**Kick-off: opener for 200 mm SMIF pods, side-feeding**

Fabs that still run 200 mm wafers load our customer's etch tool by hand from sealed pods. They need a pod opener that hands the open cassette to the tool's load lock without exposing wafers to room air. We expect to build 20 a year.

**Fixed by others**
- The port follows SEMI E19.4. The pod stands 285 mm tall. The cassette, with its handle, reaches 240 mm above the port plane, mouth to the rear.
- The load lock is on the operator's left. At hand-over the mouth faces it within 0.5°, with the cassette's centre 50 mm left and 30 mm rearward of the pod's axis. The tool asks for two heights: loading height and 10 mm above it.
- Mounting: four M6 bolts through the tool's shelf, 320 x 150 mm apart, and two from its frame, 50 mm apart.
- Supplies: 24 V DC, 4 A at most; clean dry air, 0.4 to 0.6 MPa.

**Targets**
- Port plane at most 200 mm above the shelf. Open, with pod: at most 800 mm high, 600 deep and 550 wide. Mass without pod: 45 kg.
- Cassette presented within 20 s if no wafer needs attention.
- Full pod: 5.4 kg. People lean on the front panel with 100 N, or pull up a held pod with 80 N.
- While closing, it presses on a hand with 150 N at most.
- A pod set down back to front is refused.
- Wafers that stand out 2.5 mm or more are found and put back.
- Nothing drops when power fails.
- The operator can watch the cassette but not reach it while it moves.
- Air round the wafers: ISO class 2.

**Making**
Our maker is a precision machine shop. There is no money for moulds, dies or casting patterns, and two fitters do all assembly. Works cost should stay under 15,000 euros.

**Design reasoning**

Positions are in mm: x toward the operator, y to the operator's right, z up from the shelf, from the pod's axis.

## What the tool and the operator demand

The cassette needs 240 mm of headroom plus the 10 mm lift, so 250 mm. I design the stage for 5.4 kg. The worst lean is 100 N at a front corner. E19.4 lets a pod's latch need up to 1.7 N·m.

## Decisions

**1. Raise the shell and leave the cassette down.** Lowering the cassette out of the pod would put the port more than 240 mm above the shelf before any mechanism; the limit is 200. So the port plate carries the shell up 260 mm, and the port plane lies at 162 when closed. The plate is 10 mm thick, which leaves just the 250 below it; the cassette's handle stays under the opening, where it has more room. The pod then tops out at 162 + 260 + 285 = 707.

**2. One pivot does the turn and the shift.** A central turntable would need a second slide for the 58 mm offset. A quarter turn about x = 10, y = -40 carries the centre from 0, 0 to -30, -50 by itself. A bought air table with its own bearing gives 9.3 N·m at 0.5 MPa. One post stops both ends of the turn. At the load-lock end it acts 68 mm from the pivot, where 0.5° is 0.6 mm; a screw trims the home end.

**3. Lift the stage with air.** A bore 32 cylinder gives 804 mm² x 0.4 MPa = 322 N; stage and load weigh about 150 N by estimate. Three hardened posts in ball bushes guide it. Two foot screws and a stop nut set the lower height, and a piloted check valve holds the stage without current. Air for lift, table and arms keeps three axes off the 4 A supply and is cheaper than servos.

**4. A screw in a rear tower raises the port.** Columns on both sides would put one in the load lock's way. An air cylinder can't stop at a chosen wafer, which decision 6 needs. A 12 x 4 ball screw, driven 2:1 by a 0.18 N·m servo, gives 2π x 0.36 / 0.004 = 565 N before losses; I rate it at 450 N. At 35 mm/s the rise takes 7.4 s. The spring brake holds 2π x 0.4 x 2 / 0.004, about 1,250 N.

Two rails with four blocks guide the carriage. The corner lean and about 100 N of port weight put some 1.1 kN on the worst block, which is rated at 6.37 kN. Two arms reach forward through 6 mm slots in a bulkhead, necked to 4 x 26 mm. The loaded neck sees about 61 N·m / 451 mm³ = 135 MPa; 6061-T6 yields at about 240. Ribs 20 mm high stiffen the plate beside its opening.

**5. Hold the pod, and refuse a reversed one.** Two fingers swing in 0.5 mm above the rim's ledges. A reversed pod misses the three registration pins and stands on them, 16.3 mm high. Its rim then overlaps the fingers by 2.2 mm, and they stall. One stepper drives both through a yoke that runs in acetal trays, which catch its wear.

**6. Find, push and fence the wafers.** A beam under the port plate passes 2 mm outside the wafers' edge as the port rises. The port then brings a PEEK arm level with that wafer, and the arm swings in and pushes it home. Before the turn, two 6 mm rods close across the mouth. They reach from z = 191 to 375; the wafers lie between about 207 and 360.

**7. Two nested shields.** A single shield long enough for the opening can't hang from a port that closes 162 above the shelf. Two of 155 mm fit. The upper one rides with the port, and three rods with washers under their ends pick up the loose lower one. It comes down first: if a sensor doesn't see it land, the port turns back. Their stainless walls carry polycarbonate windows. Below them the base cover stands 115 high, 2 mm under the open lower shield, and its wing on the left reaches toward the tool. At 72 high and without the wing, it would leave a slot of 45 mm at the front and a gap of about 50 mm beside the tool.

**8. Keep the drives out of the wafers' air.** Screw and rails stand behind the bulkhead, and belt and valve manifold lie lower than the deck. The tool's filtered air enters at the open side; a fan draws it down past the drives and out at the back.

**9. Build the frame from plate.** Castings need patterns. Milled 6061 plates, screwed and dowelled, need none. Steel would weigh almost three times as much, which the 45 kg limit discourages. The spine is 10 mm thick and windowed, the base plate 6 and the deck 5.

## Making it, 20 a year

- **Plates, brackets, levers:** 6061, milled from stock. Faces that must be square or parallel share one holding where they can.
- **Shields, covers, bulkhead:** 304 at 1 to 1.5 mm and 5052 at 2 to 3 mm, laser cut and mostly folded. The upper shield has relief cuts beside its top flanges.
- **Pins, shafts, nuts:** turned or ground from 303 or 17-4PH bar. The lift posts are 440C, induction hardened and ground.
- **Bezel, guides, trays, slides:** milled acetal. The bezel's inside forms both front pod guides, which saves two parts.
- **Motor cover:** PA12 sintered from powder, so no mould.
- **Bought:** servo, steppers, latch gear motor, rails, screw and bearings, belt drive, air units, fan, drag chain, sensors.

## Assembly for two fitters

Port, door with the arms' drive, and leg with control board are built on the bench; plugs, earth leads and air tubes connect them.

1. Base walls, lift cylinder, posts and stage. Tighten the bushes once they sit on their posts.
2. Spine with rails, carriage and screw; then servo and belt.
3. Valves, leg wall, cheek and connector plate. Wire and pipe while everything is open.
4. Foot, deck, stop nuts, bulkhead, top plate, leg cover.
5. Table, then door, then the arms with their rods. Shims level the door, and the stage's foot screws and stop nut set its height.
6. Port plate. Close it, centre the door in its opening (it floats ±1 mm), and tighten.
7. Lower shield, chain, upper shield, bezel, shutter plate, other covers, hold-down fingers.

## Check against the brief

| Target | Verdict |
|---|---|
| Port plane 200 | Met: 162 |
| Envelope 800 x 600 x 550 | Met: 707 high, about 527 deep with the earth stud, about 498 wide with the arms open |
| 45 kg | Estimated at 35 to 39 kg; to be weighed |
| 20 s | 14.3 s from axis speeds (1 + 1.4 + 7.4 + 1 + 0.5 + 2 + 1); to be tested. Each wafer pushed home adds at least 3 s |
| SEMI E19.4 port | Drawn to its sizes. The latch motor is rated at 1 N·m and peaks at 1.7, just what the stiffest pod may need. That leaves no margin: a stronger gear motor must be fitted before release and tested on such a pod |
| Hand-over place, two heights | Place met: 50 and 30 mm. Heights drawn at 0 and 10 mm; the cylinder's end sets the upper one, which has no adjustment of its own, so it is to be tested |
| Mouth within 0.5° | To be tested |
| Bolt patterns | Met: M6, 320 x 150 mm apart in the base and 50 mm apart in the foot |
| 4 A | About 70 W peak, estimated; to be tested |
| 0.4 MPa | Lift met with 322 N; table and arms to be tested |
| 5.4 kg pod | Designed for it; to be tested with a loaded pod |
| 100 N lean | Rails carry it, as above. The arms' 135 MPa leaves out the neck's 1 mm corner radii and fatigue from repeated leaning; work these out before release, and enlarge the radii or the neck if they fail. Port plate, screws and sag to be tested |
| 80 N pull on the pod | 19 MPa in a finger, about 80 MPa in its 6 mm shaft, if one side takes it all; joints to be tested |
| 150 N closing | About 120 N with the current limited, estimated; to be tested |
| Reversed pod | To be tested: the 2.2 mm overlap should stall the fingers |
| Wafers out 2.5 | Beam set at 2; to be tested |
| Power failure | Brake and check valve hold port and stage; to be tested |
| Watch, not reach | Missed in part: the base cover closes the left and most of the front, but open, a slot 49 mm high remains along the right, over the last 32 mm of the front and in a notch 24 mm wide for the left front slide. Before release, a taller fixed wall inside the lower shield must close these too, and its slides must be shortened to land on posts of that height. The wall's place on the right has to be worked out: the drag chain runs flush with the base's edge there, 3.5 mm from the shield |
| ISO class 2 | To be tested by particle count |
| 15,000 euros | Not shown: bought parts, machining and fitters' hours have to be summed. Air axes, stock plate and mould-free plastics serve it |

One weak spot I don't accept: the brake sits on the motor, so a broken belt lets the port sink; service the belt only with the port down. Before release, a spring brake on the ball screw must hold the port, and a sensor on the screw must trip it if the belt breaks on the move. The brake's seat above the upper bearing, its lead's way past the carriage and the sensor's input on the control board have to be worked out. The model doesn't yet have this brake and sensor, nor the stronger latch motor, nor the right-hand wall, posts and shortened slides of the lower shield.

Two bends stay open:
- The chain bends its cables to about six diameters at the upper bracket; they must be rated for that, which their listed types don't show.
- The arms' air tubes bend to R12, tighter than usual for moving tubes. A yearly change doesn't settle that: they need a wider loop or a hose rated for it.

A trade-off I accept:
- The beams don't map which slots are full.

design.py (build123d, millimetres) builds the pieces and their assembly, and ends with product, the parts list, where each made piece names the folder of its shop programs. Its other words: bodies: what moves as one, the first standing still; joins: how the copies of a body hold; joints: a tree, each at 0 in the pose drawn; stops: copies that meet at the end of a range; loops: pins that close a linkage; couples: gears, screws, belts and cables; followers: pushed along until they touch; order: each copy with the way it comes from, and how far; show: about six seconds of the product at work; stands: false if it is held, hung or bolted down; mounted: what a wall, door or bench holds; in_place: wound, tied or threaded where it sits; carries: the load of its use; yearly: how many are made in a year; spec: the ratings, loads, sizes and flows of such a product; drives: what moves each axis; tools: tool points with their payload; unit: two parts of one bought reducer or screw; harnesses: wires and cables with their ends, holds and runs, cut to length; tolerances: datums, sizes and fits that matter, by piece. Part 1 of 8:

FILE: design.py
"""200 mm SMIF pod opener with a lifting, turning cassette stage."""
import math
from collections import namedtuple
from itertools import accumulate

from build123d import *

# The origin lies on the bench under the pod's axis; the operator stands at +x, the load lock at -y.

UP, DOWN, FRONT, BACK, FAR, NEAR = (0, 0, 1), (0, 0, -1), (1, 0, 0), (-1, 0, 0), (0, 1, 0), (0, -1, 0)
ON = (Align.CENTER, Align.CENTER, Align.MIN)
UNDER = (Align.CENTER, Align.CENTER, Align.MAX)
SIDES = (-1, 1)


def polar(radius, angle):
    return radius * math.cos(math.radians(angle)), radius * math.sin(math.radians(angle))


def corners(half_x, half_y):
    return [(sx * half_x, sy * half_y) for sx in SIDES for sy in SIDES]


def seat(x, y, z, way=UP):
    """A place on a face, its z pointing out of the work."""
    return Location(Plane((x, y, z), z_dir=way))


# ---- Standard port, SEMI E19.4. Length runs from the cassette's mouth to its back.
DOOR_L, DOOR_W, DOOR_R = 271.68, 262.12, 13.08
GUIDE_L, GUIDE_W = 292.96, 283.42
REG_PIN_D, REG_PIN_H = 6.35, 16.26
REG_PINS = [(-91.69, 116.59), (91.69, 116.59), (0, -115.19)]
LATCH_PIN_D, LATCH_PIN_H, LATCH_CIRCLE = 3.175, 9.14, 26.72
LATCH_REST, LATCH_TURN = 16, 86
CASSETTE_SEAT = 20.7
HOLD_ZONE, HOLD_LEDGE = 50.8, 10  # the ledge in each side of the pod's rim

# ---- Travels
STROKE = 260
STAGE_LIFT = 10
TABLE_TURN = 90
ARM_STROKE = 50
SEATER_SWING = 140

# ---- Base
SHEET = 1.5
BASE_T, WALL_T, DECK_T = 6, 8, 5
BASE_NEAR, BASE_FAR, BASE_FRONT, BASE_R = -143, 194, 173.5, 12.5
DECK_TOP = 68
DECK_Z = DECK_TOP - DECK_T
WALL_END = BASE_FRONT - BASE_R
FAR_WALL_END, FRONT_WALL_ENDS = 149, (-114, 170)  # they leave room for the shield rods
TUBE_PASS, PASS_D, CHAIN_SLOT, WALL_RELIEF, WALL_RELIEF_D = (10, 115), 16, (123, 151, 168, 191), (128, 36), 5  # the ways through the deck
AIR_HATCH = (-226, -114, 64, 140)  # over valves and regulator
STAGE_HATCH_BACK, STAGE_HATCH_SIDE, STAGE_HATCH_FAR = -135, -46, 98  # over the lift's fitting, and the table's switches, shock absorbers and restrictors
BASE_COVER_END, BASE_COVER_H, BASE_COVER_WING, BASE_COVER_GAPS = 142, 115, (108, -198), ((-134, -110), (167, 196))  # it ends 2 under the open lower shield
CORNER_BLOCK_X, CORNER_BLOCK_Z, CORNER_BLOCK_W, CORNER_BLOCK_D = 112, 52, 18, 26
SHELF_BOLTS = [(x, y) for x in (-190, 130) for y in (-110, 40)]  # M6, from the tool's shelf
FOOT_X0, FOOT_X1, FOOT_NEAR, FOOT_T, FOOT_STEP, SILL_T = -299, -75, -201, 14, -188, 7
FOOT_BOLTS = [(-280, -175), (-230, -175)]  # M6, from the tool's frame
LEVEL_SCREW = (-203, -179)
ANGLE_NEAR, ANGLE_T, ANGLE_TOP = -168, 13, 65
ANGLE_PAD_END, ANGLE_SCREW_XS, ANGLE_SCREW_Z = -92, (-170, -110), 40
KEEPER_XS, KEEPER_Y, KEEPER_W, KEEPER_T, KEEPER_GAP = (-181, -82), -174, 10, 2.5, 5

# ---- Tower; its outer sizes are over the covers
COVER_T = 1
TOWER_BACK, TOWER_NEAR, TOWER_FAR, TOWER_H = -326, -146, 226, 493
COLUMN_FRONT, COLUMN_EDGE = -214, (-225, -116)  # the column's front recedes to clear the turning stage
LEG_FRONT, LEG_IN = -97, 156
COVER_FLANGE = 24
SPINE_T, CHEEK_T, TOP_T, CHEEK_FRONT = 10, 8, 6, -222
SPINE_BACK = TOWER_BACK + COVER_T
SPINE_FACE = SPINE_BACK + SPINE_T
FRAME_NEAR, FRAME_FAR = TOWER_NEAR + COVER_T, TOWER_FAR - COVER_T
FRAME_TOP = TOWER_H - COVER_T - TOP_T
SPINE_WINDOWS = [(-52, 52, 104, 376), (-52, 52, 422, 468), (94, 146, 30, 250), (94, 146, 270, 468),
                 *[(*across, *up) for across in ((-126, -94), (174, 208)) for up in ((125, 265), (295, 435))]]
RIB_WINDOWS = [(16, 54, z, z + 120) for z in (50, 190, 330)]  # in cheek and leg wall, from the spine
BELT_GATE_W, BELT_GATE_H, HARNESS_GATE_W, HARNESS_GATE_H, BELT_HATCH, BELT_HATCH_H = 48, 32, 64, 46, (-26, 38), 30
BULKHEAD_X, BULKHEAD_T, BULKHEAD_FLANGE = -238, 2, 20
WING_T, WING_TIP, WING_Z, WING_FLANGE = 3, -196, 99, 26
FAN_Y, FAN_Z, FAN_S, FAN_T, FAN_PITCH, FAN_BORE, FAN_HUB = -85, 45, 60, 25, 50, 57, 31
PLUG_Y, POWER_Z, HOST_Z, UNION_ZS, GRILLE_PITCH, CONNECTOR_L, UNION_L = 122, 50, 82, (114, 142), 7.5, 15, 18
CONNECTOR_PLATE, CONNECTOR_SCREW_YS, CONNECTOR_SCREW_ZS = (82, 158, 28, 164), (88, 151), (36, 156)  # it stays wired when the back cover comes off
EARTH_Y, EARTH_Z, EARTH_STUD_L, EARTH_STUD_OUT, EARTH_LOCK_T, TERMINAL_T, TERMINAL_L, TERMINAL_D = 70, 45, 35, 15, 0.6, 0.8, 13, 3.2  # M5
PORT_EARTH, DOOR_EARTH, M5_NUT_H, M5_WASHER_T, M5_HEX_H = (112, 158), (68, 10), 4.7, 1, 3.5
BOARD_X, BOARD_Z, BOARD_W, BOARD_H, BOARD_T, BOARD_GAP = -170, 280, 100, 160, 1.6, 8
BOARD_HOLES = [(s * (BOARD_W / 2 - 5), k * (BOARD_H / 2 - 5)) for s in SIDES for k in (-1, 0, 1)]
SMALL_PLUGS = 8
BOARD_PLUGS = [*[(BOARD_X + 8 * (k - 3.5), 212 + 10 * (k % 2)) for k in range(SMALL_PLUGS)], *[(BOARD_X + 16 * k, 238) for k in range(-2, 3)]]  # x and z
EDGE_PLUGS = [(BOARD_X - 40, z) for z in (263, 294, 314, 338)]  # host, encoder, servo and brake, power
LEG_WEB, COOLER, COOLER_W, COOLER_H, COOLER_SCREW_Z, GAP_PAD_T = 3, (BOARD_X - 25, BOARD_Z + 40), 20, 30, 9, 1  # behind the servo's bridge
CLAMP_Z, CLAMP_T, CLAMP_SCREW_X, CLAMP_FOOT = 195, 6, 52, 9
LEG_RIB_Z = 115  # it carries the posts for the harnesses' ties
LEG_POCKETS = [(60, LEG_RIB_Z - 7), (LEG_RIB_Z + 7, CLAMP_Z - 8), (215, BOARD_Z - 7), (BOARD_Z + 7, 345), (365, 466)]
LEG_COVER_SCREW_X, LEG_COVER_ZS, COVER_POST_L = LEG_FRONT - 10, (60, 250, 440), FRAME_FAR - LEG_IN - CHEEK_T  # the leg's cover is screwed on outside the shields

# ---- Elevator
RAIL_Y, RAIL_Z, RAIL_L, RAIL_W, RAIL_H, RAIL_PITCH, RAIL_SINK = 72, 285, 400, 15, 10, 40, 4.5
RAIL_HOLES = [RAIL_PITCH * (k - 4.5) for k in range(10)]
RAIL_BED, RAIL_FLOAT = 1, 1
RAIL_SEAT = SPINE_FACE - RAIL_BED
BLOCK_H, BLOCK_W, BLOCK_L, BLOCK_STEEL, BLOCK_GAP, BLOCK_ZS = 16, 32, 58.8, 43.4, 4, (383, 453)
BLOCK_HOLES = corners(12.5, 12.5)
CARRIAGE_BACK, CARRIAGE_T, CARRIAGE_HALF, CARRIAGE_Z, CARRIAGE_H = RAIL_SEAT + BLOCK_H, 10, 112, 353, 130
CARRIAGE_FACE = CARRIAGE_BACK + CARRIAGE_T
LIFT_ARM_Y, LIFT_ARM_T, LIFT_ARM_H, LIFT_ARM_TIP = 104, 10, 26, -188
NECK_T, NECK_R, NECK_XS, ARM_SLOT_W, ARM_SLOT_OVER = 4, 1, (-243, -235), 6, 26  # the bulkhead's slots take no finger, and end a finger's room beyond the arms
ARM_GATE_Z, ARM_GATE_H = 102, 30  # where the slots widen, so that the bulkhead goes over the arms' tips
BUMPER_H, LIMIT_GAP = 3, 2
LIMIT_Y, LIMIT_ZS, LIMIT_L, LIMIT_SCREW_Y, LIMIT_SEAT = -RAIL_Y - BLOCK_W / 2 - LIMIT_GAP, (104, 472), 27, -19, 9  # a rail block's steel reaches a switch's middle 2.7 before the bumper
RISER_T, SUPPORT_AXIS, SUPPORT_W, SUPPORT_EAR, SUPPORT_HOLE_Y = 24, 22, 60, 32.5, 23
SCREW_X = SPINE_FACE + RISER_T + SUPPORT_AXIS
SCREW_D, SCREW_LEAD, SCREW_Z, SCREW_L, SCREW_JOURNAL, SCREW_END = 12, 4, 76, 320, 44, 20
FIXED_INNER, FIXED_HOLE_ZS = 34, (-21, -8)
FREE_Z = SCREW_Z + SCREW_L + 3.5
NUT_D, NUT_FLANGE_T, NUT_HOUSING_H = 24, 10, 30
NUT_HOLES = [polar(16, angle) for angle in (45, 135, 225, 315)]
GREASE_PORT = seat(0, 20, -NUT_FLANGE_T / 2, FAR)
GREASE_NIPPLE_D = 6  # thread, major diameter
GREASE_NIPPLE_DEEP = 5.5  # length of the thread
GREASE_NIPPLE_AF = 7  # hexagon, across flats
GREASE_NIPPLE_BODY = 3  # height of the hexagon
GREASE_NIPPLE_ANGLE = 0  # the head's lean from the thread's axis
GREASE_NIPPLE_Z = 3  # height at which the head's axis leaves the thread's
GREASE_NIPPLE_OUT = 0  # along the head's axis to its foot
GREASE_NIPPLE_HEAD = 6.5  # diameter of the head's bead, which the coupler grips
BELT_PITCH, BELT_W, BELT_TEETH, BELT_CENTRES, BELT_LAND, BELT_BACK = 3, 9, 160, 194.77, 0.38, 0.8  # HTD 3M
SCREW_TEETH, MOTOR_TEETH, PULLEY_BORES, PULLEY_HUBS, PULLEY_FLAT = 40, 20, (8, 6), (28, 14), 0.5
PULLEY_Z, PULLEY_HUB_L, PULLEY_FLANGE_T, PULLEY_FACE = 31.5, 7.5, 1.2, 10.3
BELT_Z = PULLEY_Z - PULLEY_HUB_L - PULLEY_FLANGE_T - PULLEY_FACE / 2
SERVO_Z, SERVO_D, SERVO_L, SERVO_SHAFT_L = 41, 54, 150, 26
SERVO_HOLES = [polar(19.5, angle) for angle in (45, 135, 225, 315)]
SERVO_FEET, SERVO_FOOT_T, SERVO_BRIDGE_T = corners(36, 19), 7, 6
BELT_GUARD_H, BELT_GUARD_FRONT, BELT_GUARD_NEAR, BELT_GUARD_POSTS = 20, 24, -26, [(-30, 45), (-30, 125)]  # from the ball screw's axis; the posts stand outside the belt's loop

# ---- Port plate and what rides on it
PORT_PLANE = 162
PORT_TOP = PORT_PLANE + STROKE
PORT_T, LIP_T, PORT_GAP = 10, 3, 0.5
PORT_Z, LIP_Z = PORT_TOP - PORT_T, PORT_TOP - LIP_T
TOWER_GAP, PORT_BODY_FRONT, PORT_BODY_FAR = 3, 149, 168  # the plate has its full thickness up to these
GROOVE_X, GROOVE_Y, GROOVE_ENDS, GROOVE_OUT, GROOVE_W, GROOVE_R = -214, 138.5, (-40, 77), -157, 6.5, 20  # cable grooves in the underside
GROOVE_CLIPS = [*[(x, GROOVE_Y, 90) for x in (75, -100)], *[(-180, s * GROOVE_Y, 90 * s) for s in SIDES], *[(GROOVE_X, y, 180) for y in (-62, 95)]]
GROOVE_PLAY, GROOVE_CLIP_REACH, GROOVE_EYE = 0.4, 7.5, 26  # each groove ends in an eye through the plate
BEZEL_PASS_Y, PORT_LEAD = 14, 2  # for the bezel's plug; the lead-in under the port's opening
PROBE_L = 25
SHUTTER_Y, SHUTTER_X0, SHUTTER_X1, SHUTTER_H, SHUTTER_T, SHUTTER_FLANGE = -190, -209, 128, 260, 3, 24
SHUTTER_SCREW_XS, LOCK_WASHER_T = (-180, -45, 90), 0.5
BEZEL_X0, BEZEL_X1, BEZEL_W, BEZEL_H, BEZEL_EAR, BEZEL_EAR_T, BEZEL_CHANNEL_H = 113, 180, 295, 35, (128, 154), 5, 24
GUIDE_R, GUIDE_LEG, GUIDE_LEAD = 12, 32, 3
GUIDE_BACK, GUIDE_WAIST, GUIDE_STEP, ARM_PASS_R = 6, 3.5, (12, 18), 8.5  # the open protection arms pass the rear guides with 2.5 to spare
PORT_RIB_H, PORT_RIB_PLAY, PORT_RIB_ROOT, PORT_RIB_KNEE, PORT_RIB_BEND = 20, 0.8, 112, (-168, 126), -74
NEAR_RIB_ENDS, NEAR_RIB_OUT, FAR_RIB_ENDS, FAR_RIB_OUT, FAR_RIB_BAY, KEY_HOLE_D = (-208, -10), 162, (-234, 104), 178, (-12, 24), 5.5
PANEL_X, HOOD_R, HOOD_W, HOOD_TOP_W = 164, 14, 76, 62
READER_D, READER_W, READER_H = 14, 28, 7
LAMP_YS, BUTTON_Y = (-91, -70), 91
HOLD_Y, HOLD_CRANK, HOLD_FINGER, HOLD_FINGER_T, HOLD_MOTOR_X = 157, 10, 14, 8, -215  # the fingers stall on the rim of a pod that stands on the pins
HOLD_UNDER = HOLD_LEDGE + 0.5
YOKE_SENSOR_X, YOKE_SENSOR_Y, SEATER_SENSOR, POD_SENSOR = 13, 48, (-202, -27), (143, 60)
HOLD_BORE, HOLD_SPIGOT_D, HOLD_NOTCH, YOKE_PIN_HOLE, ROLLER_D, ROLLER_L, YOKE_SLOT = 6.1, 10, 3.4, 3.98, 5.5, 4, 5.6
LEVER_T, HUB_R, LEVER_GAP = 5, 7, 0.5
LEVER_Z = PORT_Z - LEVER_GAP - LEVER_T / 2
YOKE_T, YOKE_Z, YOKE_IN, YOKE_OUT, YOKE_END, YOKE_PLAY = 3, PORT_Z - 9, 137, 153, -2, 0.15
YOKE_PIN_D, YOKE_PIN_L, YOKE_PIN_Z, YOKE_BOSS, YOKE_BOSS_D = 4, 9, YOKE_Z - 0.7, (-206, 28), 8
TRAY_H, TRAY_WALL, TRAY_RIM, TRAY_R = 13.5, 2, YOKE_Z - 0.5 - PORT_Z, 4  # the yoke runs in three trays, which keep what wears off from the wafers
YOKE_GUIDE_HALF, YOKE_GUIDE_IN, YOKE_LAND, YOKE_GUIDE_HOLES = 62, 134, (26, 40), [(-33, 4), (33, 4)]
CRANK_TRAY, CRANK_WELL_END, CRANK_TRAY_FOOT, CRANK_TRAY_PITCH = (-236, -183, -20, 42), -195, (-190, 8.5), 9
SEATER_X, SEATER_L, SEATER_HUB_R, SEATER_HUB_L, SEATER_T, SEATER_Z, SEATER_SCREW_Z = -170, 64, 10, 12, 3.5, PORT_Z - 5, 3
STEPPER_S, STEPPER_L, STEPPER_SHAFT, STEPPER_SHAFT_D = 35, 34, 15, 5  # NEMA 14
STEPPER_HOLES = corners(13, 13)
BEAM_X, BEAM_Z, BEAM_BRACKET_Y, BEAM_BRACKET_T, BEAM_SCREW_X, AIM_X, AIM_Z = -102, 400, -181, 6, 15, -4, 3.5  # the beam sees a wafer that is 2 out; the pod's retainer passes up to 4.7
CASSETTE_BEAM, CASSETTE_BEAM_FOOT, LENS_X = (155, -70, 387.5), 11, 5  # a second beam finds the cassette's top in the last of the port's rise
DOCKING_PIN, DOCKING_PIN_D, DOCKING_PIN_L = (-48, -185.2), 6, 10
MOTOR_COVER_H, MOTOR_COVER_T, MOTOR_COVER_R, EAR_R, EAR_T = 52, 1.6, 4, 5, 3
MOTOR_COVER_PLAN = [(-235.5, -58), (-197, -58), (-171, -26), (-149.5, -26), (-149.5, 26), (-171, 26), (-208, 72), (-208, 98), (-235.5, 98)]
MOTOR_COVER_EARS = [(-228, -64, 90), (-202, 92, 180)]  # x, y and the way to the wall

# ---- Shields, by their outer faces
Shield = namedtuple("Shield", "front near far wing tip radius z window_y window_z")
UPPER = Shield(186.5, -150, 219, 114.5, -196, 12, 264, 44, 66)
LOWER = Shield(182, -147.5, 199, 112, -198, 10, 117, 34, 67)
SHIELD_H, SHIELD_END, SHIELD_FLANGE = 155, LEG_FRONT + TOWER_GAP, 18
WINDOW_W, WINDOW_H, WINDOW_R, PANE_T, PANE_LAP = 254, 76, 11, 2, 8
ROD_OFF, ROD_D, ROD_WASHER_T, ROD_PASS_D, ROD_PAD_W = 20, 10, 1, 15, 14
SHIELD_RODS = [(LOWER.front - SHEET - ROD_OFF, -122, 0), (LOWER.front - SHEET - ROD_OFF, 180, 0), (-75, LOWER.far - SHEET - ROD_OFF, 90)]
SHIELD_DROP = LOWER.z - 1
SLIDE_TOP = LOWER.z + SHIELD_H
SLIDE_H, SLIDE_LUG, SLIDE_W, SLIDE_STUDS, SLIDE_WALL, SLIDE_FLOAT = SLIDE_TOP - SHIELD_DROP - DECK_TOP, 8, 20, (-22, -66), 6, 1.2
SHIELD_NEST = STROKE - SHIELD_DROP
SHIELD_SENSOR_X, SHIELD_SENSOR_Z = 134, 12  # it sees that the loose lower shield has come right down
ROD_PAD_Z = SLIDE_TOP + SHIELD_NEST
CHAIN_X, CHAIN_Y, CHAIN_W, CHAIN_H, CHAIN_PITCH, CHAIN_INSIDE, CHAIN_FOOT, CHAIN_BEND = 115, 183, 22, 12, 20, 16, 4, 30.5
CHAIN_HOLE_Y, CHAIN_FOOT_T, CHAIN_TIE = 4, 2, 11
CHAIN_LANES = {"steppers": -4.6, "earth": 0, "signals": 4.6}  # side by side, each tied to its tooth at both ends
CHAIN_HEADINGS = [159, 131, 118, 112, 109, 105, 101, 96, 92, 88, 84, 80, 77, 75, 74, 73, 72, 56, 28]
CHAIN_PINS = list(accumulate([polar(CHAIN_PITCH, heading) for heading in CHAIN_HEADINGS], lambda pin, link: (pin[0] + link[0], CHAIN_Y, pin[2] + link[1]),
                             initial=(CHAIN_X, CHAIN_Y, DECK_TOP + CHAIN_H / 2 + 0.5)))

# ---- Stage lift and table
AXIS_X, AXIS_Y = 10, -40
LIFT_PLATE_Z, LIFT_PLATE_T, LIFT_PLATE_EDGES = 12, 8, (-88, 102, -128, 48)
LIFT_PLATE_TOP = LIFT_PLATE_Z + LIFT_PLATE_T
LIFT_POSTS, LIFT_POST_D = [(-58, -104), (-58, 24), (80, -12)], 12
STAGE_FEET = [(-80, AXIS_Y + s * 80) for s in SIDES]  # with the stop nut, the three points round the cylinder on which the stage stands at the height that is set
BUSH_FLANGE_T = 6
BUSH_HOLES = [polar(16, angle) for angle in (45, 135, 225, 315)]
JACK_X, JACK_S, JACK_L, JACK_ROD, JACK_STROKE, JACK_FLOOR, JACK_PISTON = -58, 47, 56, 9, 12, 16, 10  # ISO 21287, bore 32; the stage stands before the piston bottoms
JACK_HOLES = corners(16.25, 16.25)
JACK_PORTS = [seat(-JACK_S / 2, 0, z, BACK) for z in (8.2, JACK_L - 8.2)]
JACK_SWITCHES = [Pos(-JACK_S / 2, s * 10.3, JACK_L / 2 + s * STAGE_LIFT / 2) * Rot(0, -90, 0) for s in SIDES]
JACK_TOP = BASE_T + JACK_L + JACK_ROD
BRIDGE_T, BRIDGE_LEG_Y = 8, 34
STOP_STUD, STOP_STUD_L, STOP_SPIGOT_D, STOP_SEAT_H, STOP_NUT_H, STOP_LOCK_H = (72, -50), 72, 12, 7, 6, 3
ROTARY_W, ROTARY_L, ROTARY_H, ROTARY_TABLE_D, ROTARY_TOP = 80, 152, 46, 75, 66
ROTARY_FEET = corners(30, 50)
ROTARY_HOLES = [polar(27.5, angle) for angle in (45, 135, 225, 315)]
ROTARY_PORTS = [seat(s * 8, ROTARY_L / 2, 12, FAR) for s in SIDES]
ROTARY_SWITCHES = [Pos(-ROTARY_W / 2, 42, z) * Rot(0, -90, 90) for z in (16, 28)]
TABLE_Z, TABLE_T, TABLE_RIM, TABLE_LUG_W = LIFT_PLATE_TOP + ROTARY_TOP, 8, 9, 20
STOP_POST, STOP_POST_D, STOP_POST_H = (78, 15), 8, 38
STOP_FOOT_D, STOP_FOOT_H = 16, 3
TABLE_EDGE = STOP_POST[1] - STOP_POST_D / 2
HOME_STOP = AXIS_X + AXIS_Y - STOP_POST[1], AXIS_Y - AXIS_X + STOP_POST[0] - STOP_POST_D / 2  # a screw's head, which the quarter turn home carries against the post
CHECK_VALVE, CHECK_VALVE_H, TIE_MOUNT = (78, 50), 24, (122, 84)
CHECK_PORTS = [(5.5, -4.5), (5.5, 4.5), (-5.5, -4.5)]  # inlet, pilot and outlet
MANIFOLD, REGULATOR, REGULATOR_S, AIR_Z = (-145, 100), (-206, 114), 26, 10
GAUGE_PORT, PRESSURE_SWITCH_L = seat(0, -REGULATOR_S / 2, 21, NEAR), 30  # M5 in the regulator's side
VALVE_YS, VALVE_PORT_ZS, MANIFOLD_HALF, SUPPLY_Y = (-11, 0, 11), (6, 15), 22, REGULATOR[1] - MANIFOLD[1]
FITTING_L, ELBOW_H, ELBOW_Z, SWITCH_W, SWITCH_D = 17, 9, -8, 5.2, 4

# ---- Port door and protection arms, from the door's centre; the cassette's mouth faces -y
DOOR_X, DOOR_Y = AXIS_X + AXIS_Y, AXIS_Y - AXIS_X  # where a quarter turn carries the door's centre
DOOR_T = 19
DOOR_Z = PORT_PLANE - DOOR_T
DOOR_POSTS, DOOR_POST_D = [(x, y) for x in (-34, 82) for y in (-22, 52)], 14
DOOR_SHIM_T, DOOR_FLOAT = 0.5, 1  # shims level the door; it is centred in the closed port before its screws are tightened
DOOR_POCKETS = [(-123, -50, -127, 102), (50, 123, -127, -38), (-42, 78, 66, 127)]
PIN_SEAT, LATCH_HUB_D, LATCH_HUB_SUNK, LATCH_HEAD_T, LATCH_BEARING_Z = 9, 36, 0.2, 5.8, 150
LATCH_BEARING_SEAT, LATCH_PIN_HOLE, LATCH_PIN_SEAT, REG_PIN_HOLE = 20.99, 2.5, 5, 5
LATCH_ANGLE = LATCH_REST + LATCH_TURN + TABLE_TURN
LATCH_STOP_R, LATCH_STOP_D, LATCH_STOP_PLAY, LATCH_RECESS = 14.5, 3, 0.2, 6.5
LATCH_STOP_ANGLE = LATCH_ANGLE - 90 - LATCH_TURN / 2
LATCH_SHAFT_D, LATCH_SHAFT_FLAT, LATCH_SHAFT_L, LATCH_PLATE_T = 6, 2.5, 19, 3
FLAG_R, FLAG_T, FLAG_GAP, FLAG_ANGLE, FLAG_POCKET, FLAG_POCKET_D = 26, 2, 0.8, LATCH_TURN / 2 - 90, (-24, 24, -32, 6), 4
LATCH_MOTOR_HOLES = [(x, y) for x in (-9, 9) for y in (-8, 25)]
BRACKET_HALF, BRACKET_FRONT, BRACKET_BACK, BRACKET_H, BRACKET_R = 124, -175, -132, 22, 8
TONGUE_HALF, TONGUE_END, BRACKET_PAD = 45, -45, 6
LAP_SCREW_X, LAP_SCREW_Y = 38, -145
LAP_H, LAP_R, LAP_PLAY, BRACKET_POCKETS = 12, TONGUE_HALF - LAP_SCREW_X, 0.05, ((-92, -54), (54, 118))
RECESS_X, RECESS_Z, SHAFT_HEAD_D, SHAFT_HEAD_T, SPACER_D, ARM_BUSH_T = 45, -14, 16, 3, 8, 1
CROSS_PIN_D, CROSS_PIN_L, PIN_OVER = 2.5, 12, 0.03  # spring pins, ISO 8752; the oversize of link pins and rods
BRACKET_Z = DOOR_Z - BRACKET_H
SHAFT_X, SHAFT_Y, SHAFT_D, SHAFT_FLAT = 36, -166, 6, 2.5
PUSHER_W, PUSHER_H, PUSHER_L, PUSHER_FACE, PUSHER_NOSE = 64, 33, 83, -134, 13  # guided cylinder, bore 16
PUSHER_Z = BRACKET_Z - BRACKET_PAD - PUSHER_H / 2
PUSHER_FEET = [(x, y) for x in (-19, 19) for y in (26, 70)]
PUSHER_HOLES, PUSHER_GUIDE_X = corners(27, 7), 23
PUSHER_PORTS = [seat(PUSHER_W / 2, y, -11, FRONT) for y in (26, 84)]
PUSHER_SWITCH = Pos(-PUSHER_W / 2, 32, -10) * Rot(0, -90, 90)
PUSH_PLATE_T, PUSH_PLATE_HALF = 6, 44
CROSS_HALF, CROSS_FRONT, CROSS_D, CROSS_Z, CROSS_H, CROSS_WEB, CROSS_END_W, CROSS_END_D = 120, -150, 18, 72, 14, 6, 16, 38
ARM_LEVER_X, ARM_LEVER_T = 45, 5
ARM_LEVER = math.hypot(ARM_LEVER_X, ARM_STROKE / 2)
ARM_LEVER_ANGLE = math.degrees(math.atan2(ARM_STROKE / 2, ARM_LEVER_X))
ARM_SWING = 2 * ARM_LEVER_ANGLE
ARM_LEVER_Z = BRACKET_Z - 1.1 - ARM_LEVER_T
DRIVE_PIN_X, DRIVE_PIN_Y, DRIVE_PIN_D, DRIVE_PIN_PLAY, DRIVE_HEAD_T = SHAFT_X + ARM_LEVER_X, SHAFT_Y + ARM_STROKE / 2, 7, 0.3, 2
ARM_L, ARM_ANGLE, ARM_Z, ARM_H, ARM_T, ARM_SCREW_XS = 52, 19, 159, 20, 12, (18, 35)
GUARD_REACH, GUARD_ANGLE, GUARD_D, GUARD_TOP = 78, 64, 6, 375  # the rods swing in under the cassette's end wall
LINK_Z, LINK_T, LINK_R = 191, 9, 5.5
LINK_END = tuple(rod - pin for rod, pin in zip(polar(GUARD_REACH, GUARD_ANGLE), polar(ARM_L, ARM_ANGLE)))
ARM_SENSOR_X, ARM_SENSOR_Z = -100, 102
AIR_BLOCK_X, AIR_BLOCK_Y, AIR_BLOCK_W, AIR_BLOCK_H, AIR_PORT_PITCH, RESTRICTOR_L = 122, -6, 14, 20, 28, 27

# ---- The work: pod, cassette, wafers
RIM_L, RIM_W, RIM_H, RIM_RECESS = 292.4, 282.9, 28, 20
DOME_L, DOME_W, DOME_R, POD_H, POD_WALL = 249, 243, 16, 254, 2.5
HANDLE_Z, HANDLE_H, HANDLE_X, HANDLE_Y = 158, 27, 116, 113
POD_DOOR_L, POD_DOOR_W, POD_PAN_H, POD_LID_T = 270, 260.5, 16.7, 1.8
CAM_R, CAM_ANGLE, BOLT_Z, BOLT_T, BOLT_TIP_X, BOLT_TIP_W = 18, 150, 10.5, 3, 55, 30
CASSETTE_H, CASSETTE_MOUTH, CASSETTE_LID_Z, SLOT_R, TOOTH_R, CASSETTE_WALL = 203, -100, 193, 101.5, 93, 3
SLOT_PITCH, SLOT_FIRST, SLOTS, SLOT_BOTTOM = 6.35, 25.4, 25, 1.7
WAFER_D, WAFER_T, WAFER_SLOTS = 200, 0.725, (1, 12, 21)
LOCATOR_Y, TOOTH_TIP, END_WALL_FLAT, LINER_T = -82, 1.6, 55, 0.4
GRIP_Y, GRIP_T, GRIP_H, GRIP_FOOT, GRIP_TOP, GRIP_WINDOW = -43, 4, 23, 60, 48, [(16, 0), (34, 0), (29, 19), (12, 19)]
RUNNER_IN, RUNNER_OUT, RUNNER_END, NEST_L, NEST_W = 92, 106, 20, 80, 16  # on the pod door's lid
CARD_CLIP_Y, CARD_CLIP_Z, HANDLE_BOSS_H = 76, 247, 10
RETAINER_X, RETAINER_ZS = -116, (75, 172)
SEATER_LEVEL = PORT_PLANE + CASSETTE_SEAT + SLOT_FIRST + (WAFER_SLOTS[1] - 1) * SLOT_PITCH - SEATER_Z - SEATER_T / 2

# ---- Wiring
GND, FIELD, MOTOR, V5 = "GND", "+24V_FIELD", "+24V_MOTOR", "+5V"
LEAD, TRUNK, LINK, MAIN_TUBE, TUBE = 2.8, 4.7, 5, 6, 4  # diameters: a sensor's lead, a chain cable, the port's link, the air tubes
VALVE_COILS, LATCH_WINDING = ("SPREAD", "CLOSE", "RAISE", "LOWER", "TURN", "RETURN"), ("LATCH_OUT1", "LATCH_OUT2")
BASE_SENSORS = ("LIMIT_LOW", "LIMIT_HIGH", "LIFT_DOWN", "LIFT_UP", "TABLE_HOME", "TABLE_TURNED", "SHIELD")
DOOR_SENSORS, BACK_SENSORS = ("LATCH_OPEN", "ARMS_OPEN", "LATCH_SHUT", "ARMS_SHUT"), ("YOKE_OPEN", "YOKE_SHUT", "SEATER_HOME", "BEAM")
WINDINGS = {name: tuple(f"{name}_OUT{k}" for k in range(1, 5)) for name in ("HOLD", "SEATER")}
PINOUT = {  # the control board's sockets from J1 on, and their nets from pin 1 on
    "Fan": (FIELD, GND),
    **{name: (FIELD, name, GND) for name in BASE_SENSORS},
    "Valves and air": (*VALVE_COILS, MOTOR, "AIR", FIELD, GND),
    "Table junction": (FIELD, GND, *DOOR_SENSORS, *LATCH_WINDING),
    "Front junction": (FIELD, "READY_LAMP", "FAULT_LAMP", "POD", "CASSETTE", "BUTTON", GND, "TAG_RX", V5, "TAG_TX"),
    "Back sensors": (*BACK_SENSORS, FIELD, GND),
    "Steppers": tuple(net for pair in zip(WINDINGS["SEATER"], WINDINGS["HOLD"][::-1]) for net in pair),
    "Host": ("HOST_READY", "HOST_PERMIT", GND, "HOST_RX", "HOST_TX", "STOP_B", "STOP_A", FIELD),
    "Servo encoder": (V5, GND, "SERVO_B", "SERVO_A"),
    "Servo and brake": ("SERVO_LEAD", "SERVO_OUT1", "BRAKE_PLUS", "BRAKE"),
    "24 V inlet": ("VIN", GND),
}
Socket = namedtuple("Socket", "series entry x y turn nets")  # x, y: the middle of its pins; unturned, a side entry faces -y
Junction = namedtuple("Junction", "width length gap holes sockets")
JUNCTIONS = {
    "Port junction board": Junction(32, 66, 10, [(2, -16), (2, 16)], {
        "Signals": Socket("PHD", "side", -6, 25, 180, (*PINOUT["Front junction"], *BACK_SENSORS)),
        "Steppers": Socket("PHD", "side", 9, 25, 180, PINOUT["Steppers"]),
        "Link": Socket("PHD", "top", 2, 6, 180, LINK_NETS := (*PINOUT["Steppers"], None, None, FIELD, GND, *BACK_SENSORS)),
        "POD": Socket("PH", "top", -6, -6, 0, (FIELD, "POD", GND)),
        "Bezel": Socket("PHD", "side", -4, -25, 0, (FIELD, "READY_LAMP", FIELD, "FAULT_LAMP", FIELD, "BUTTON", V5, GND, "TAG_RX", "TAG_TX")),
        "CASSETTE": Socket("PH", "side", 9, -26.5, 0, (FIELD, "CASSETTE", GND))}),
    "Back junction board": Junction(27, 40, 5, [(-9.5, 4), (9.5, 4)], {
        "Link": Socket("PHD", "side", 2, 12, 180, LINK_NETS),
        **{name: Socket("PH", "top", x, y, 0, (FIELD, name, GND)) for name, (x, y) in zip(BACK_SENSORS, ((-1, 4), (-7, -16), (-7, -3), (-7, -9.5)))},
        **{name: Socket("PH", "top", 6, y, 0, nets) for (name, nets), y in zip(WINDINGS.items(), (-14, -5))}}),
    "Door junction board": Junction(26, 52, 5, [(0, -21), (0, 21)], {
        "Trunk": Socket("PHD", "top", 6, 11, 0, PINOUT["Table junction"]),
        "LATCH": Socket("PH", "top", -6, 11, 0, LATCH_WINDING),
        **{name: Socket("PH", "top", x, y, 0, (FIELD, name, GND)) for name, (x, y) in zip(DOOR_SENSORS, ((-6, 0), (6, -10), (-6, -10), (6, 0)))}}),
}
PORT_JUNCTION, BACK_JUNCTION, DOOR_JUNCTION = (162, 78), (-219.5, 39), (-41, 15)
COMB_YS = (196, 213)  # the leads leave the control board in one layer, the trunks in another
COMB = {**{name: (x, COMB_YS[0], LEAD) for name, (x, _) in zip(PINOUT, BOARD_PLUGS[:SMALL_PLUGS])},  # the cable clamp's slots: x, y and width
        "Valves and air": (BOARD_PLUGS[8][0], COMB_YS[1], 5), "Table junction": (BOARD_PLUGS[9][0], COMB_YS[1], 4),
        "Front junction": ((BOARD_PLUGS[10][0] + BOARD_PLUGS[11][0]) / 2, COMB_YS[1], TRUNK), "Steppers": (BOARD_PLUGS[12][0], COMB_YS[1], TRUNK)}
SADDLE_S, SADDLE_H, SADDLE_FLOOR, SADDLE_POST, TIE_MOUNT_H = 10, 5.5, 1.5, 15, 5
CLIP_T, CLIP_W, CLIP_REACH, SCREEN_CLIP = 0.8, 10, 10.5, (-20, 149)  # the P-clip that earths the stepper cable's screen
STAGE_GROOVE_LEAN, STAGE_GROOVE_D, STAGE_TIE, TIE_HOLE_D = -10, 5.5, 83, 3.4  # in the lift plate, from the table's axis
COIL_SOCKET = seat(-MANIFOLD_HALF - 12, 16, 30, FAR)

# ---- Where the pieces stand
BASE_AT = Pos(0, 0, 0)
NEAR_WALL_AT, FAR_WALL_AT = Pos(0, BASE_NEAR, BASE_T), Pos(0, BASE_FAR - WALL_T, BASE_T)
FRONT_WALL_AT = Pos(BASE_FRONT - WALL_T, 0, BASE_T)
CORNER_BLOCK_AT = Pos(CORNER_BLOCK_X, BASE_NEAR + WALL_T, CORNER_BLOCK_Z)
DECK_AT = Pos(0, 0, DECK_Z)
FOOT_AT, ANGLE_AT, KEEPER_AT = Pos(FOOT_STEP, 0, 0), Pos(FOOT_STEP, ANGLE_NEAR, SILL_T), Pos(sum(KEEPER_XS) / 2, KEEPER_Y, SILL_T + KEEPER_GAP)
SPINE_AT, CHEEK_AT, LEG_WALL_AT = Pos(SPINE_BACK, 0, 0), Pos(SPINE_FACE, FRAME_NEAR, 0), Pos(SPINE_FACE, LEG_IN, 0)
TOP_PLATE_AT, TOP_COVER_AT = Pos(TOWER_BACK, 0, FRAME_TOP), Pos(TOWER_BACK, 0, TOWER_H - COVER_T)
BACK_COVER_AT, COLUMN_COVER_AT, LEG_COVER_AT = Pos(TOWER_BACK, 0, 0), Pos(TOWER_BACK, TOWER_NEAR, BASE_T), Pos(TOWER_BACK, TOWER_FAR, BASE_T)
BULKHEAD_AT, WING_AT = Pos(BULKHEAD_X, 0, DECK_Z), Pos(COLUMN_FRONT, TOWER_NEAR, WING_Z)
FAN_AT = seat(SPINE_FACE, FAN_Y, FAN_Z, FRONT)
BOARD_AT = Pos(BOARD_X, LEG_IN + CHEEK_T + BOARD_GAP, BOARD_Z) * Rot(-90, 0, 0)
COOLER_AT, GAP_PAD_AT = [Pos(COOLER[0], LEG_IN + y, COOLER[1]) for y in (LEG_WEB, CHEEK_T + BOARD_GAP - GAP_PAD_T)]
EARTH_AT = seat(SPINE_BACK, EARTH_Y, EARTH_Z, BACK)
EARTH_STACK = [EARTH_AT * Pos(0, 0, z) for z in accumulate((EARTH_LOCK_T, M5_NUT_H, M5_WASHER_T))]  # nut, washer, nut
RAILS_AT = [Pos(RAIL_SEAT, s * RAIL_Y, RAIL_Z) * Rot(0, 90, 0) for s in SIDES]
BLOCKS_AT = [Pos(RAIL_SEAT, s * RAIL_Y, z) * Rot(0, 90, 0) for s in SIDES for z in BLOCK_ZS]
CARRIAGE_AT = Pos(CARRIAGE_BACK, 0, CARRIAGE_Z)
LIFT_ARMS_AT = [Pos(CARRIAGE_FACE, s * LIFT_ARM_Y, PORT_TOP) for s in SIDES]
NUT_AT, SCREW_AT, FREE_AT = Pos(SCREW_X, 0, CARRIAGE_Z), Pos(SCREW_X, 0, SCREW_Z), Pos(SCREW_X, 0, FREE_Z)
SERVO_AT = Pos(SCREW_X, BELT_CENTRES, SERVO_Z)
PULLEYS_AT = [Pos(SCREW_X, y, PULLEY_Z) * Rot(0, 0, 90) for y in (0, BELT_CENTRES)]
BELT_GUARD_AT = Pos(SCREW_X, 0, BASE_T + BELT_GUARD_H)
COVER_POSTS_AT = [seat(LEG_COVER_SCREW_X, LEG_IN + CHEEK_T, z, FAR) for z in LEG_COVER_ZS]
CLAMP_AT = Pos(BOARD_X, LEG_IN + CHEEK_T, CLAMP_Z)
SCREEN_CLIP_AT = Pos(*SCREEN_CLIP, BASE_T + LOCK_WASHER_T) * Rot(0, 0, 90)  # y along the cable, x toward the screw
SCREEN_WASHER_AT = SCREEN_CLIP_AT * Pos(CLIP_REACH, 0, -LOCK_WASHER_T)  # it cuts the base plate's anodising
LIMITS_AT = [Pos(SPINE_FACE, LIMIT_Y, z) for z in LIMIT_ZS]
PORT_AT, STAGE = Pos(0, 0, PORT_TOP), Pos(DOOR_X, DOOR_Y, 0)
TABLE_AT, DOOR_AT, POD_DOOR_AT = STAGE * Pos(0, 0, TABLE_Z), STAGE * Pos(0, 0, DOOR_Z), STAGE * Pos(0, 0, PORT_PLANE)
JUNCTION_FACES = [Pos(*PORT_JUNCTION, LIP_Z) * Rot(0, 180, 0), Pos(*BACK_JUNCTION, PORT_TOP), DOOR_AT * Pos(*DOOR_JUNCTION) * Rot(0, 180, 0)]
JUNCTIONS_AT = {name: face * Pos(0, 0, board.gap) for (name, board), face in zip(JUNCTIONS.items(), JUNCTION_FACES)}
JUNCTION_POSTS_AT = [face * Pos(*hole) for board, face in zip(JUNCTIONS.values(), JUNCTION_FACES) for hole in board.holes]
YOKE_SENSORS_AT = [Pos(HOLD_MOTOR_X + s * YOKE_SENSOR_X, s * YOKE_SENSOR_Y, YOKE_Z + YOKE_T + 0.8) for s in SIDES]
SEATER_SENSOR_AT, POD_SENSOR_AT = Pos(*SEATER_SENSOR, PORT_Z + 1), seat(*POD_SENSOR, PORT_TOP - 1, DOWN)
PORT_SENSOR_NUTS_AT = [*[at * Pos(0, 0, PORT_TOP - at.position.Z) for at in (*YOKE_SENSORS_AT, SEATER_SENSOR_AT)], POD_SENSOR_AT * Pos(0, 0, PORT_T - 1)]
LATCH_SENSORS = [polar(FLAG_R, FLAG_ANGLE - turn) for turn in (0, LATCH_TURN)]
LATCH_SENSORS_AT, SHIELD_SENSOR_AT = [DOOR_AT * seat(x, y, 0, DOWN) for x, y in LATCH_SENSORS], seat(SHIELD_SENSOR_X, BASE_FAR, SHIELD_SENSOR_Z, NEAR)
SENSOR_NUTS_AT = [*PORT_SENSOR_NUTS_AT, *[at * Pos(0, 0, LATCH_PLATE_T) for at in LATCH_SENSORS_AT], SHIELD_SENSOR_AT * Pos(0, 0, WALL_T)]
BONDS_AT = [Location(Plane((SPINE_FACE, EARTH_Y, EARTH_Z), FAR, FRONT)), Location(Plane((*PORT_EARTH, PORT_Z), FRONT, DOWN)), DOOR_AT * Location(Plane(DOOR_EARTH, BACK, DOWN))]  # x along the lead
TERMINALS_AT = [*[BONDS_AT[0] * Pos(0, 0, EARTH_LOCK_T + k * TERMINAL_T) * Rot(0, 0, 25 * s) for k, s in enumerate(SIDES)], *[at * Pos(0, 0, EARTH_LOCK_T) for at in BONDS_AT[1:]]]
GROOVE_CLIPS_AT = [Pos(x, y, PORT_Z) * Rot(0, 0, angle) * Rot(180, 0, 0) for x, y, angle in GROOVE_CLIPS]
SHUTTER_AT = Pos(0, SHUTTER_Y, PORT_TOP)
LOCK_WASHERS_AT = [SHUTTER_AT * Pos(x, 16, SHUTTER_T) for x in SHUTTER_SCREW_XS]
HOOD_AT = Pos(PANEL_X, 0, PORT_TOP + BEZEL_H)
REAR_GUIDES_AT = [Pos(-GUIDE_L / 2, s * GUIDE_W / 2, PORT_TOP + PORT_RIB_H) for s in SIDES]
HOLDS_AT = [Pos(0, s * HOLD_Y, 0) * Rot(0, 0, -90 * s) for s in SIDES]  # x points at the pod
HOLD_LEVERS_AT = [at * Pos(0, 0, LEVER_Z) * Rot(flip, 0, 0) for at, flip in zip(HOLDS_AT, (0, 180))]
HOLD_FINGERS_AT = [at * Pos(0, 0, PORT_TOP + HOLD_UNDER + HOLD_FINGER_T / 2) for at in HOLDS_AT]
STEPPERS_AT = [Pos(x, 0, PORT_TOP) for x in (HOLD_MOTOR_X, SEATER_X)]
STEPPER_SHAFTS_AT = [at * Rot(0, 0, angle) for at, angle in zip(STEPPERS_AT, (180, -SEATER_SWING))]
CRANK_AT, SEATER_AT = [at * Pos(0, 0, z - PORT_TOP) for at, z in zip(STEPPER_SHAFTS_AT, (LEVER_Z, SEATER_Z))]
YOKE_PINS = [(HOLD_MOTOR_X - HOLD_CRANK, 0), *[(-HOLD_CRANK, s * (HOLD_Y - HOLD_CRANK)) for s in SIDES]]
YOKE_PINS_AT = [Pos(x, y, YOKE_PIN_Z) for x, y in YOKE_PINS]
YOKE_GUIDES_AT, CRANK_TRAY_AT = [Pos(0, s * HOLD_Y, PORT_Z) * Rot(0, 0, 90 - 90 * s) for s in SIDES], Pos(0, 0, PORT_Z)
BEAM_AT, CASSETTE_BEAM_AT = Pos(BEAM_X - LENS_X, BEAM_BRACKET_Y + BEAM_BRACKET_T, BEAM_Z), Pos(*CASSETTE_BEAM) * Rot(0, 0, 90) * Pos(-LENS_X, 0)
BEAMS_AT = [BEAM_AT, CASSETTE_BEAM_AT]
DOCKING_PIN_AT = Pos(*DOCKING_PIN, LIP_Z)
UPPER_AT, LOWER_AT = Pos(0, 0, UPPER.z), Pos(0, 0, LOWER.z)
SLIDES_AT = [Pos(x, y, SLIDE_TOP) * Rot(0, 0, angle) for x, y, angle in SHIELD_RODS]
SHIELD_RODS_AT = [Pos(x, y, ROD_PAD_Z) for x, y, _ in SHIELD_RODS]
ROD_WASHERS_AT = [seat(x, y, SLIDE_TOP - SLIDE_LUG, DOWN) for x, y, _ in SHIELD_RODS]
STUDS_AT = [at * seat(ROD_OFF, 0, z, BACK) for at in SLIDES_AT for z in SLIDE_STUDS]
CHAIN_LINKS_AT = [Pos(*pin) * Rot(0, -heading, 0) for pin, heading in zip(CHAIN_PINS, CHAIN_HEADINGS)]
LIFT_PLATE_AT, ROTARY_AT = Pos(0, 0, LIFT_PLATE_Z), Pos(AXIS_X, AXIS_Y, LIFT_PLATE_TOP)
STAGE_GROOVE_AT = Pos(AXIS_X, AXIS_Y) * Rot(0, 0, STAGE_GROOVE_LEAN)
JACK_AT, BRIDGE_AT = Pos(JACK_X, AXIS_Y, BASE_T), Pos(JACK_X, AXIS_Y, LIFT_PLATE_TOP)
STOP_NUT_AT = Pos(*STOP_STUD, DECK_TOP + STOP_SEAT_H)
LATCH_MOTOR_AT, FLAG_AT = DOOR_AT * Pos(0, 0, -LATCH_PLATE_T), DOOR_AT * Pos(0, 0, FLAG_GAP + LEVER_T / 2) * Rot(0, 0, FLAG_ANGLE)
CASSETTE_AT = POD_DOOR_AT * Pos(0, 0, CASSETTE_SEAT)
BRACKET_AT = DOOR_AT * Pos(0, SHAFT_Y, 0)

PUSHER_AT, CROSS_AT = STAGE * Pos(0, PUSHER_FACE, PUSHER_Z), STAGE * Pos(0, DRIVE_PIN_Y, CROSS_Z)
ARM_SENSOR_AT, AIR_BLOCK_AT = STAGE * Pos(ARM_SENSOR_X, DRIVE_PIN_Y, ARM_SENSOR_Z), DOOR_AT * Pos(AIR_BLOCK_X, AIR_BLOCK_Y, 0)
MANIFOLD_AT, REGULATOR_AT, CHECK_VALVE_AT = Pos(*MANIFOLD, BASE_T), Pos(*REGULATOR, BASE_T), Pos(*CHECK_VALVE, DECK_TOP)
(LIFT_FITTING_AT, LIFT_VENT_AT), ARM_FITTINGS_AT = [JACK_AT * port for port in JACK_PORTS], [PUSHER_AT * port for port in PUSHER_PORTS]
RESTRICTORS_AT = [*[AIR_BLOCK_AT * seat(0, s * AIR_PORT_PITCH / 2, -AIR_BLOCK_H, DOWN) for s in SIDES], *[ROTARY_AT * port for port in ROTARY_PORTS]]
ELBOWS_AT = [AIR_BLOCK_AT * Pos(-AIR_BLOCK_W / 2, s * AIR_PORT_PITCH / 2, ELBOW_Z) * Rot(0, -90, 180) for s in SIDES]  # x points down


def mount(x, y, z, way, along):
    """A place on a face for a cable's hold: z points out of the work, x along the cable."""
    return Location(Plane((x, y, z), along, way))


SADDLES = {  # tie saddles, by the piece or the standoffs that they are screwed to
    "Base plate": {name: mount(x, y, BASE_T, UP, along) for name, (x, y, along) in {
        "base gate": (-188, 178, NEAR), "base corner": (-216, 147, BACK), "base fork": (-237, 50, NEAR), "tower floor": (-250, -48, NEAR), "limits 1": (-274, -124, BACK),
        "stage fork": (-144, 24, FRONT), "trunk gate": (-160, 178, NEAR), "trunk 1": (-100, 149, FRONT), "trunk 2": (-20, 174, FRONT), "trunk 3": (72, 174, FRONT),
        "stepper cable": (72, 160, FRONT), "table gate": (-174, 178, NEAR), "table 1": (-100, 137, FRONT), "table 2": (-10, 137, FRONT), "table 3": (34, 112, NEAR),
        "arm tubes": (-55, 115, FRONT), "lift feed": (-118, 8, FAR)}.items()},
    "Base posts": {name: mount(x, 101, BASE_T + SADDLE_POST, UP, FRONT) for name, x in (("lift tubes 1", -45), ("lift tubes 2", 48))},
    "Stage post": {"table switches": mount(-36, 43, LIFT_PLATE_TOP + SADDLE_POST, UP, (-1, 3, 0))},
    "Leg posts": {name: mount(x, LEG_IN + CHEEK_T + SADDLE_POST, LEG_RIB_Z, FAR, DOWN) for name, x in (("base drop", -190), ("table drop", -174), ("trunk drop", -158))},
    "Leg wall": {**{name: mount(x, LEG_IN, z, NEAR, along) for name, (x, z, along) in {
                     "host 1": (-288, 180, UP), "power 1": (-272, 180, UP), "earth": (-222, 48, FRONT), "door earth": (-222, 36, FRONT)}.items()},
                 **{name: mount(x, LEG_IN + CHEEK_T, z, FAR, UP) for name, (x, z) in {
                     "host 2": (-238, 236), "encoder": (-252, 262), "servo": (-238, 284), "power 2": (-252, 318)}.items()}},
    "Cheek": {f"limits {k}": mount(-305, FRAME_NEAR + CHEEK_T, z, FAR, UP) for k, z in enumerate(range(120, 421, 100), 2)},
    "Port plate": {"link": mount(143, 120, PORT_Z, DOWN, NEAR), "cassette": mount(156, -10, LIP_Z, DOWN, FAR)},
    "Bezel": {name: mount(PANEL_X, y, PORT_TOP + BEZEL_CHANNEL_H, DOWN, along) for name, y, along in (("lamps", -42, FAR), ("button", 55, NEAR))},
    "Table plate": {"table top": TABLE_AT * mount(2, 20, TABLE_T, UP, (-4, 1, 0)), "door bond": TABLE_AT * mount(8, 44, TABLE_T, UP, FRONT)},
}
SADDLES_AT = {name: at for places in SADDLES.values() for name, at in places.items()}
SADDLE_POSTS_AT = [at * Pos(0, 0, -SADDLE_POST) for posts in ("Base posts", "Stage post", "Leg posts") for at in SADDLES[posts].values()]
TIE_MOUNTS_AT = {"deck": mount(*TIE_MOUNT, DECK_TOP, UP, NEAR),  # adhesive mounts
                 "stepper top": mount(HOLD_MOTOR_X - 4, 0, PORT_TOP + STEPPER_L, UP, FAR),
                 **{name: DOOR_AT * mount(x, y, DOOR_T - 4, DOWN, FAR) for name, x, y in (("arm sensor", -104, -62), ("arm switch", -70, -45))}}


def arm_at(side, z, angle):
    """A piece on a protection arm's shaft; the left arm takes the right arm's pieces, turned over."""
    return STAGE * Pos(side * SHAFT_X, SHAFT_Y, z) * Rot(0, 90 - 90 * side, 0) * Rot(0, 0, angle)


def upright_at(side, z, radius, angle):
    """A pin or rod that stands on a protection arm."""
    return STAGE * Pos(side * SHAFT_X, SHAFT_Y, z) * Rot(0, 0, 90 + side * (angle - 90)) * Pos(radius, 0, 0)


ARM_SHAFTS_AT = [upright_at(s, DOOR_Z, 0, ARM_ANGLE + 90) for s in SIDES]
ARM_LEVERS_AT = [arm_at(s, ARM_LEVER_Z + ARM_LEVER_T / 2, ARM_ANGLE) for s in SIDES]
ARM_BLOCKS_AT = [arm_at(s, ARM_Z + ARM_H / 2, ARM_ANGLE) for s in SIDES]
CROSS_PIN_SEAT = seat(0, -CROSS_PIN_L / 2, 0, NEAR)
CROSS_PINS_AT = [at * CROSS_PIN_SEAT for at in (*ARM_LEVERS_AT, *ARM_BLOCKS_AT)]

# ---- Screws, all A2 stainless. A set gives its clearance holes, its tapped holes and its copies.
# Set screws, studs, drive pins and all screws into metal that moves take a cleanroom thread locker; the stage's foot screws have a nylon patch.
CAP, FLUSH, BUTTON, GRUB, HEX = "ISO4762", "ISO10642", "ISO7380", "ISO4026", "ISO4017"
PITCH = {3: 0.5, 4: 0.7, 5: 0.8, 6: 1, 8: 1.25}
CLEARANCE = {3: 3.4, 4: 4.5, 5: 5.5, 6: 6.6, 8: 9}
CLINCH_HOLE = 4.2
CAP_HEAD = {3: 5.5, 4: 7, 5: 8.5, 6: 10}
KEY = {CAP: {3: 2.5, 4: 3, 5: 4, 6: 5}, FLUSH: {3: 2, 4: 2.5, 5: 3, 6: 4, 8: 5}, BUTTON: {3: 2, 4: 2.5, 5: 3}, GRUB: {3: 1.5, 6: 3}}
Screws = namedtuple("Screws", "standard d length seats")
WALL_SPOTS = [*[(x, BASE_NEAR + WALL_T / 2) for x in (-200, -30, 145)], *[(x, BASE_FAR - WALL_T / 2) for x in (-55, 100)],
              *[(BASE_FRONT - WALL_T / 2, y) for y in (-90, 140)]]
CHEEK_Y, LEG_WALL_Y = FRAME_NEAR + CHEEK_T / 2, LEG_IN + CHEEK_T / 2
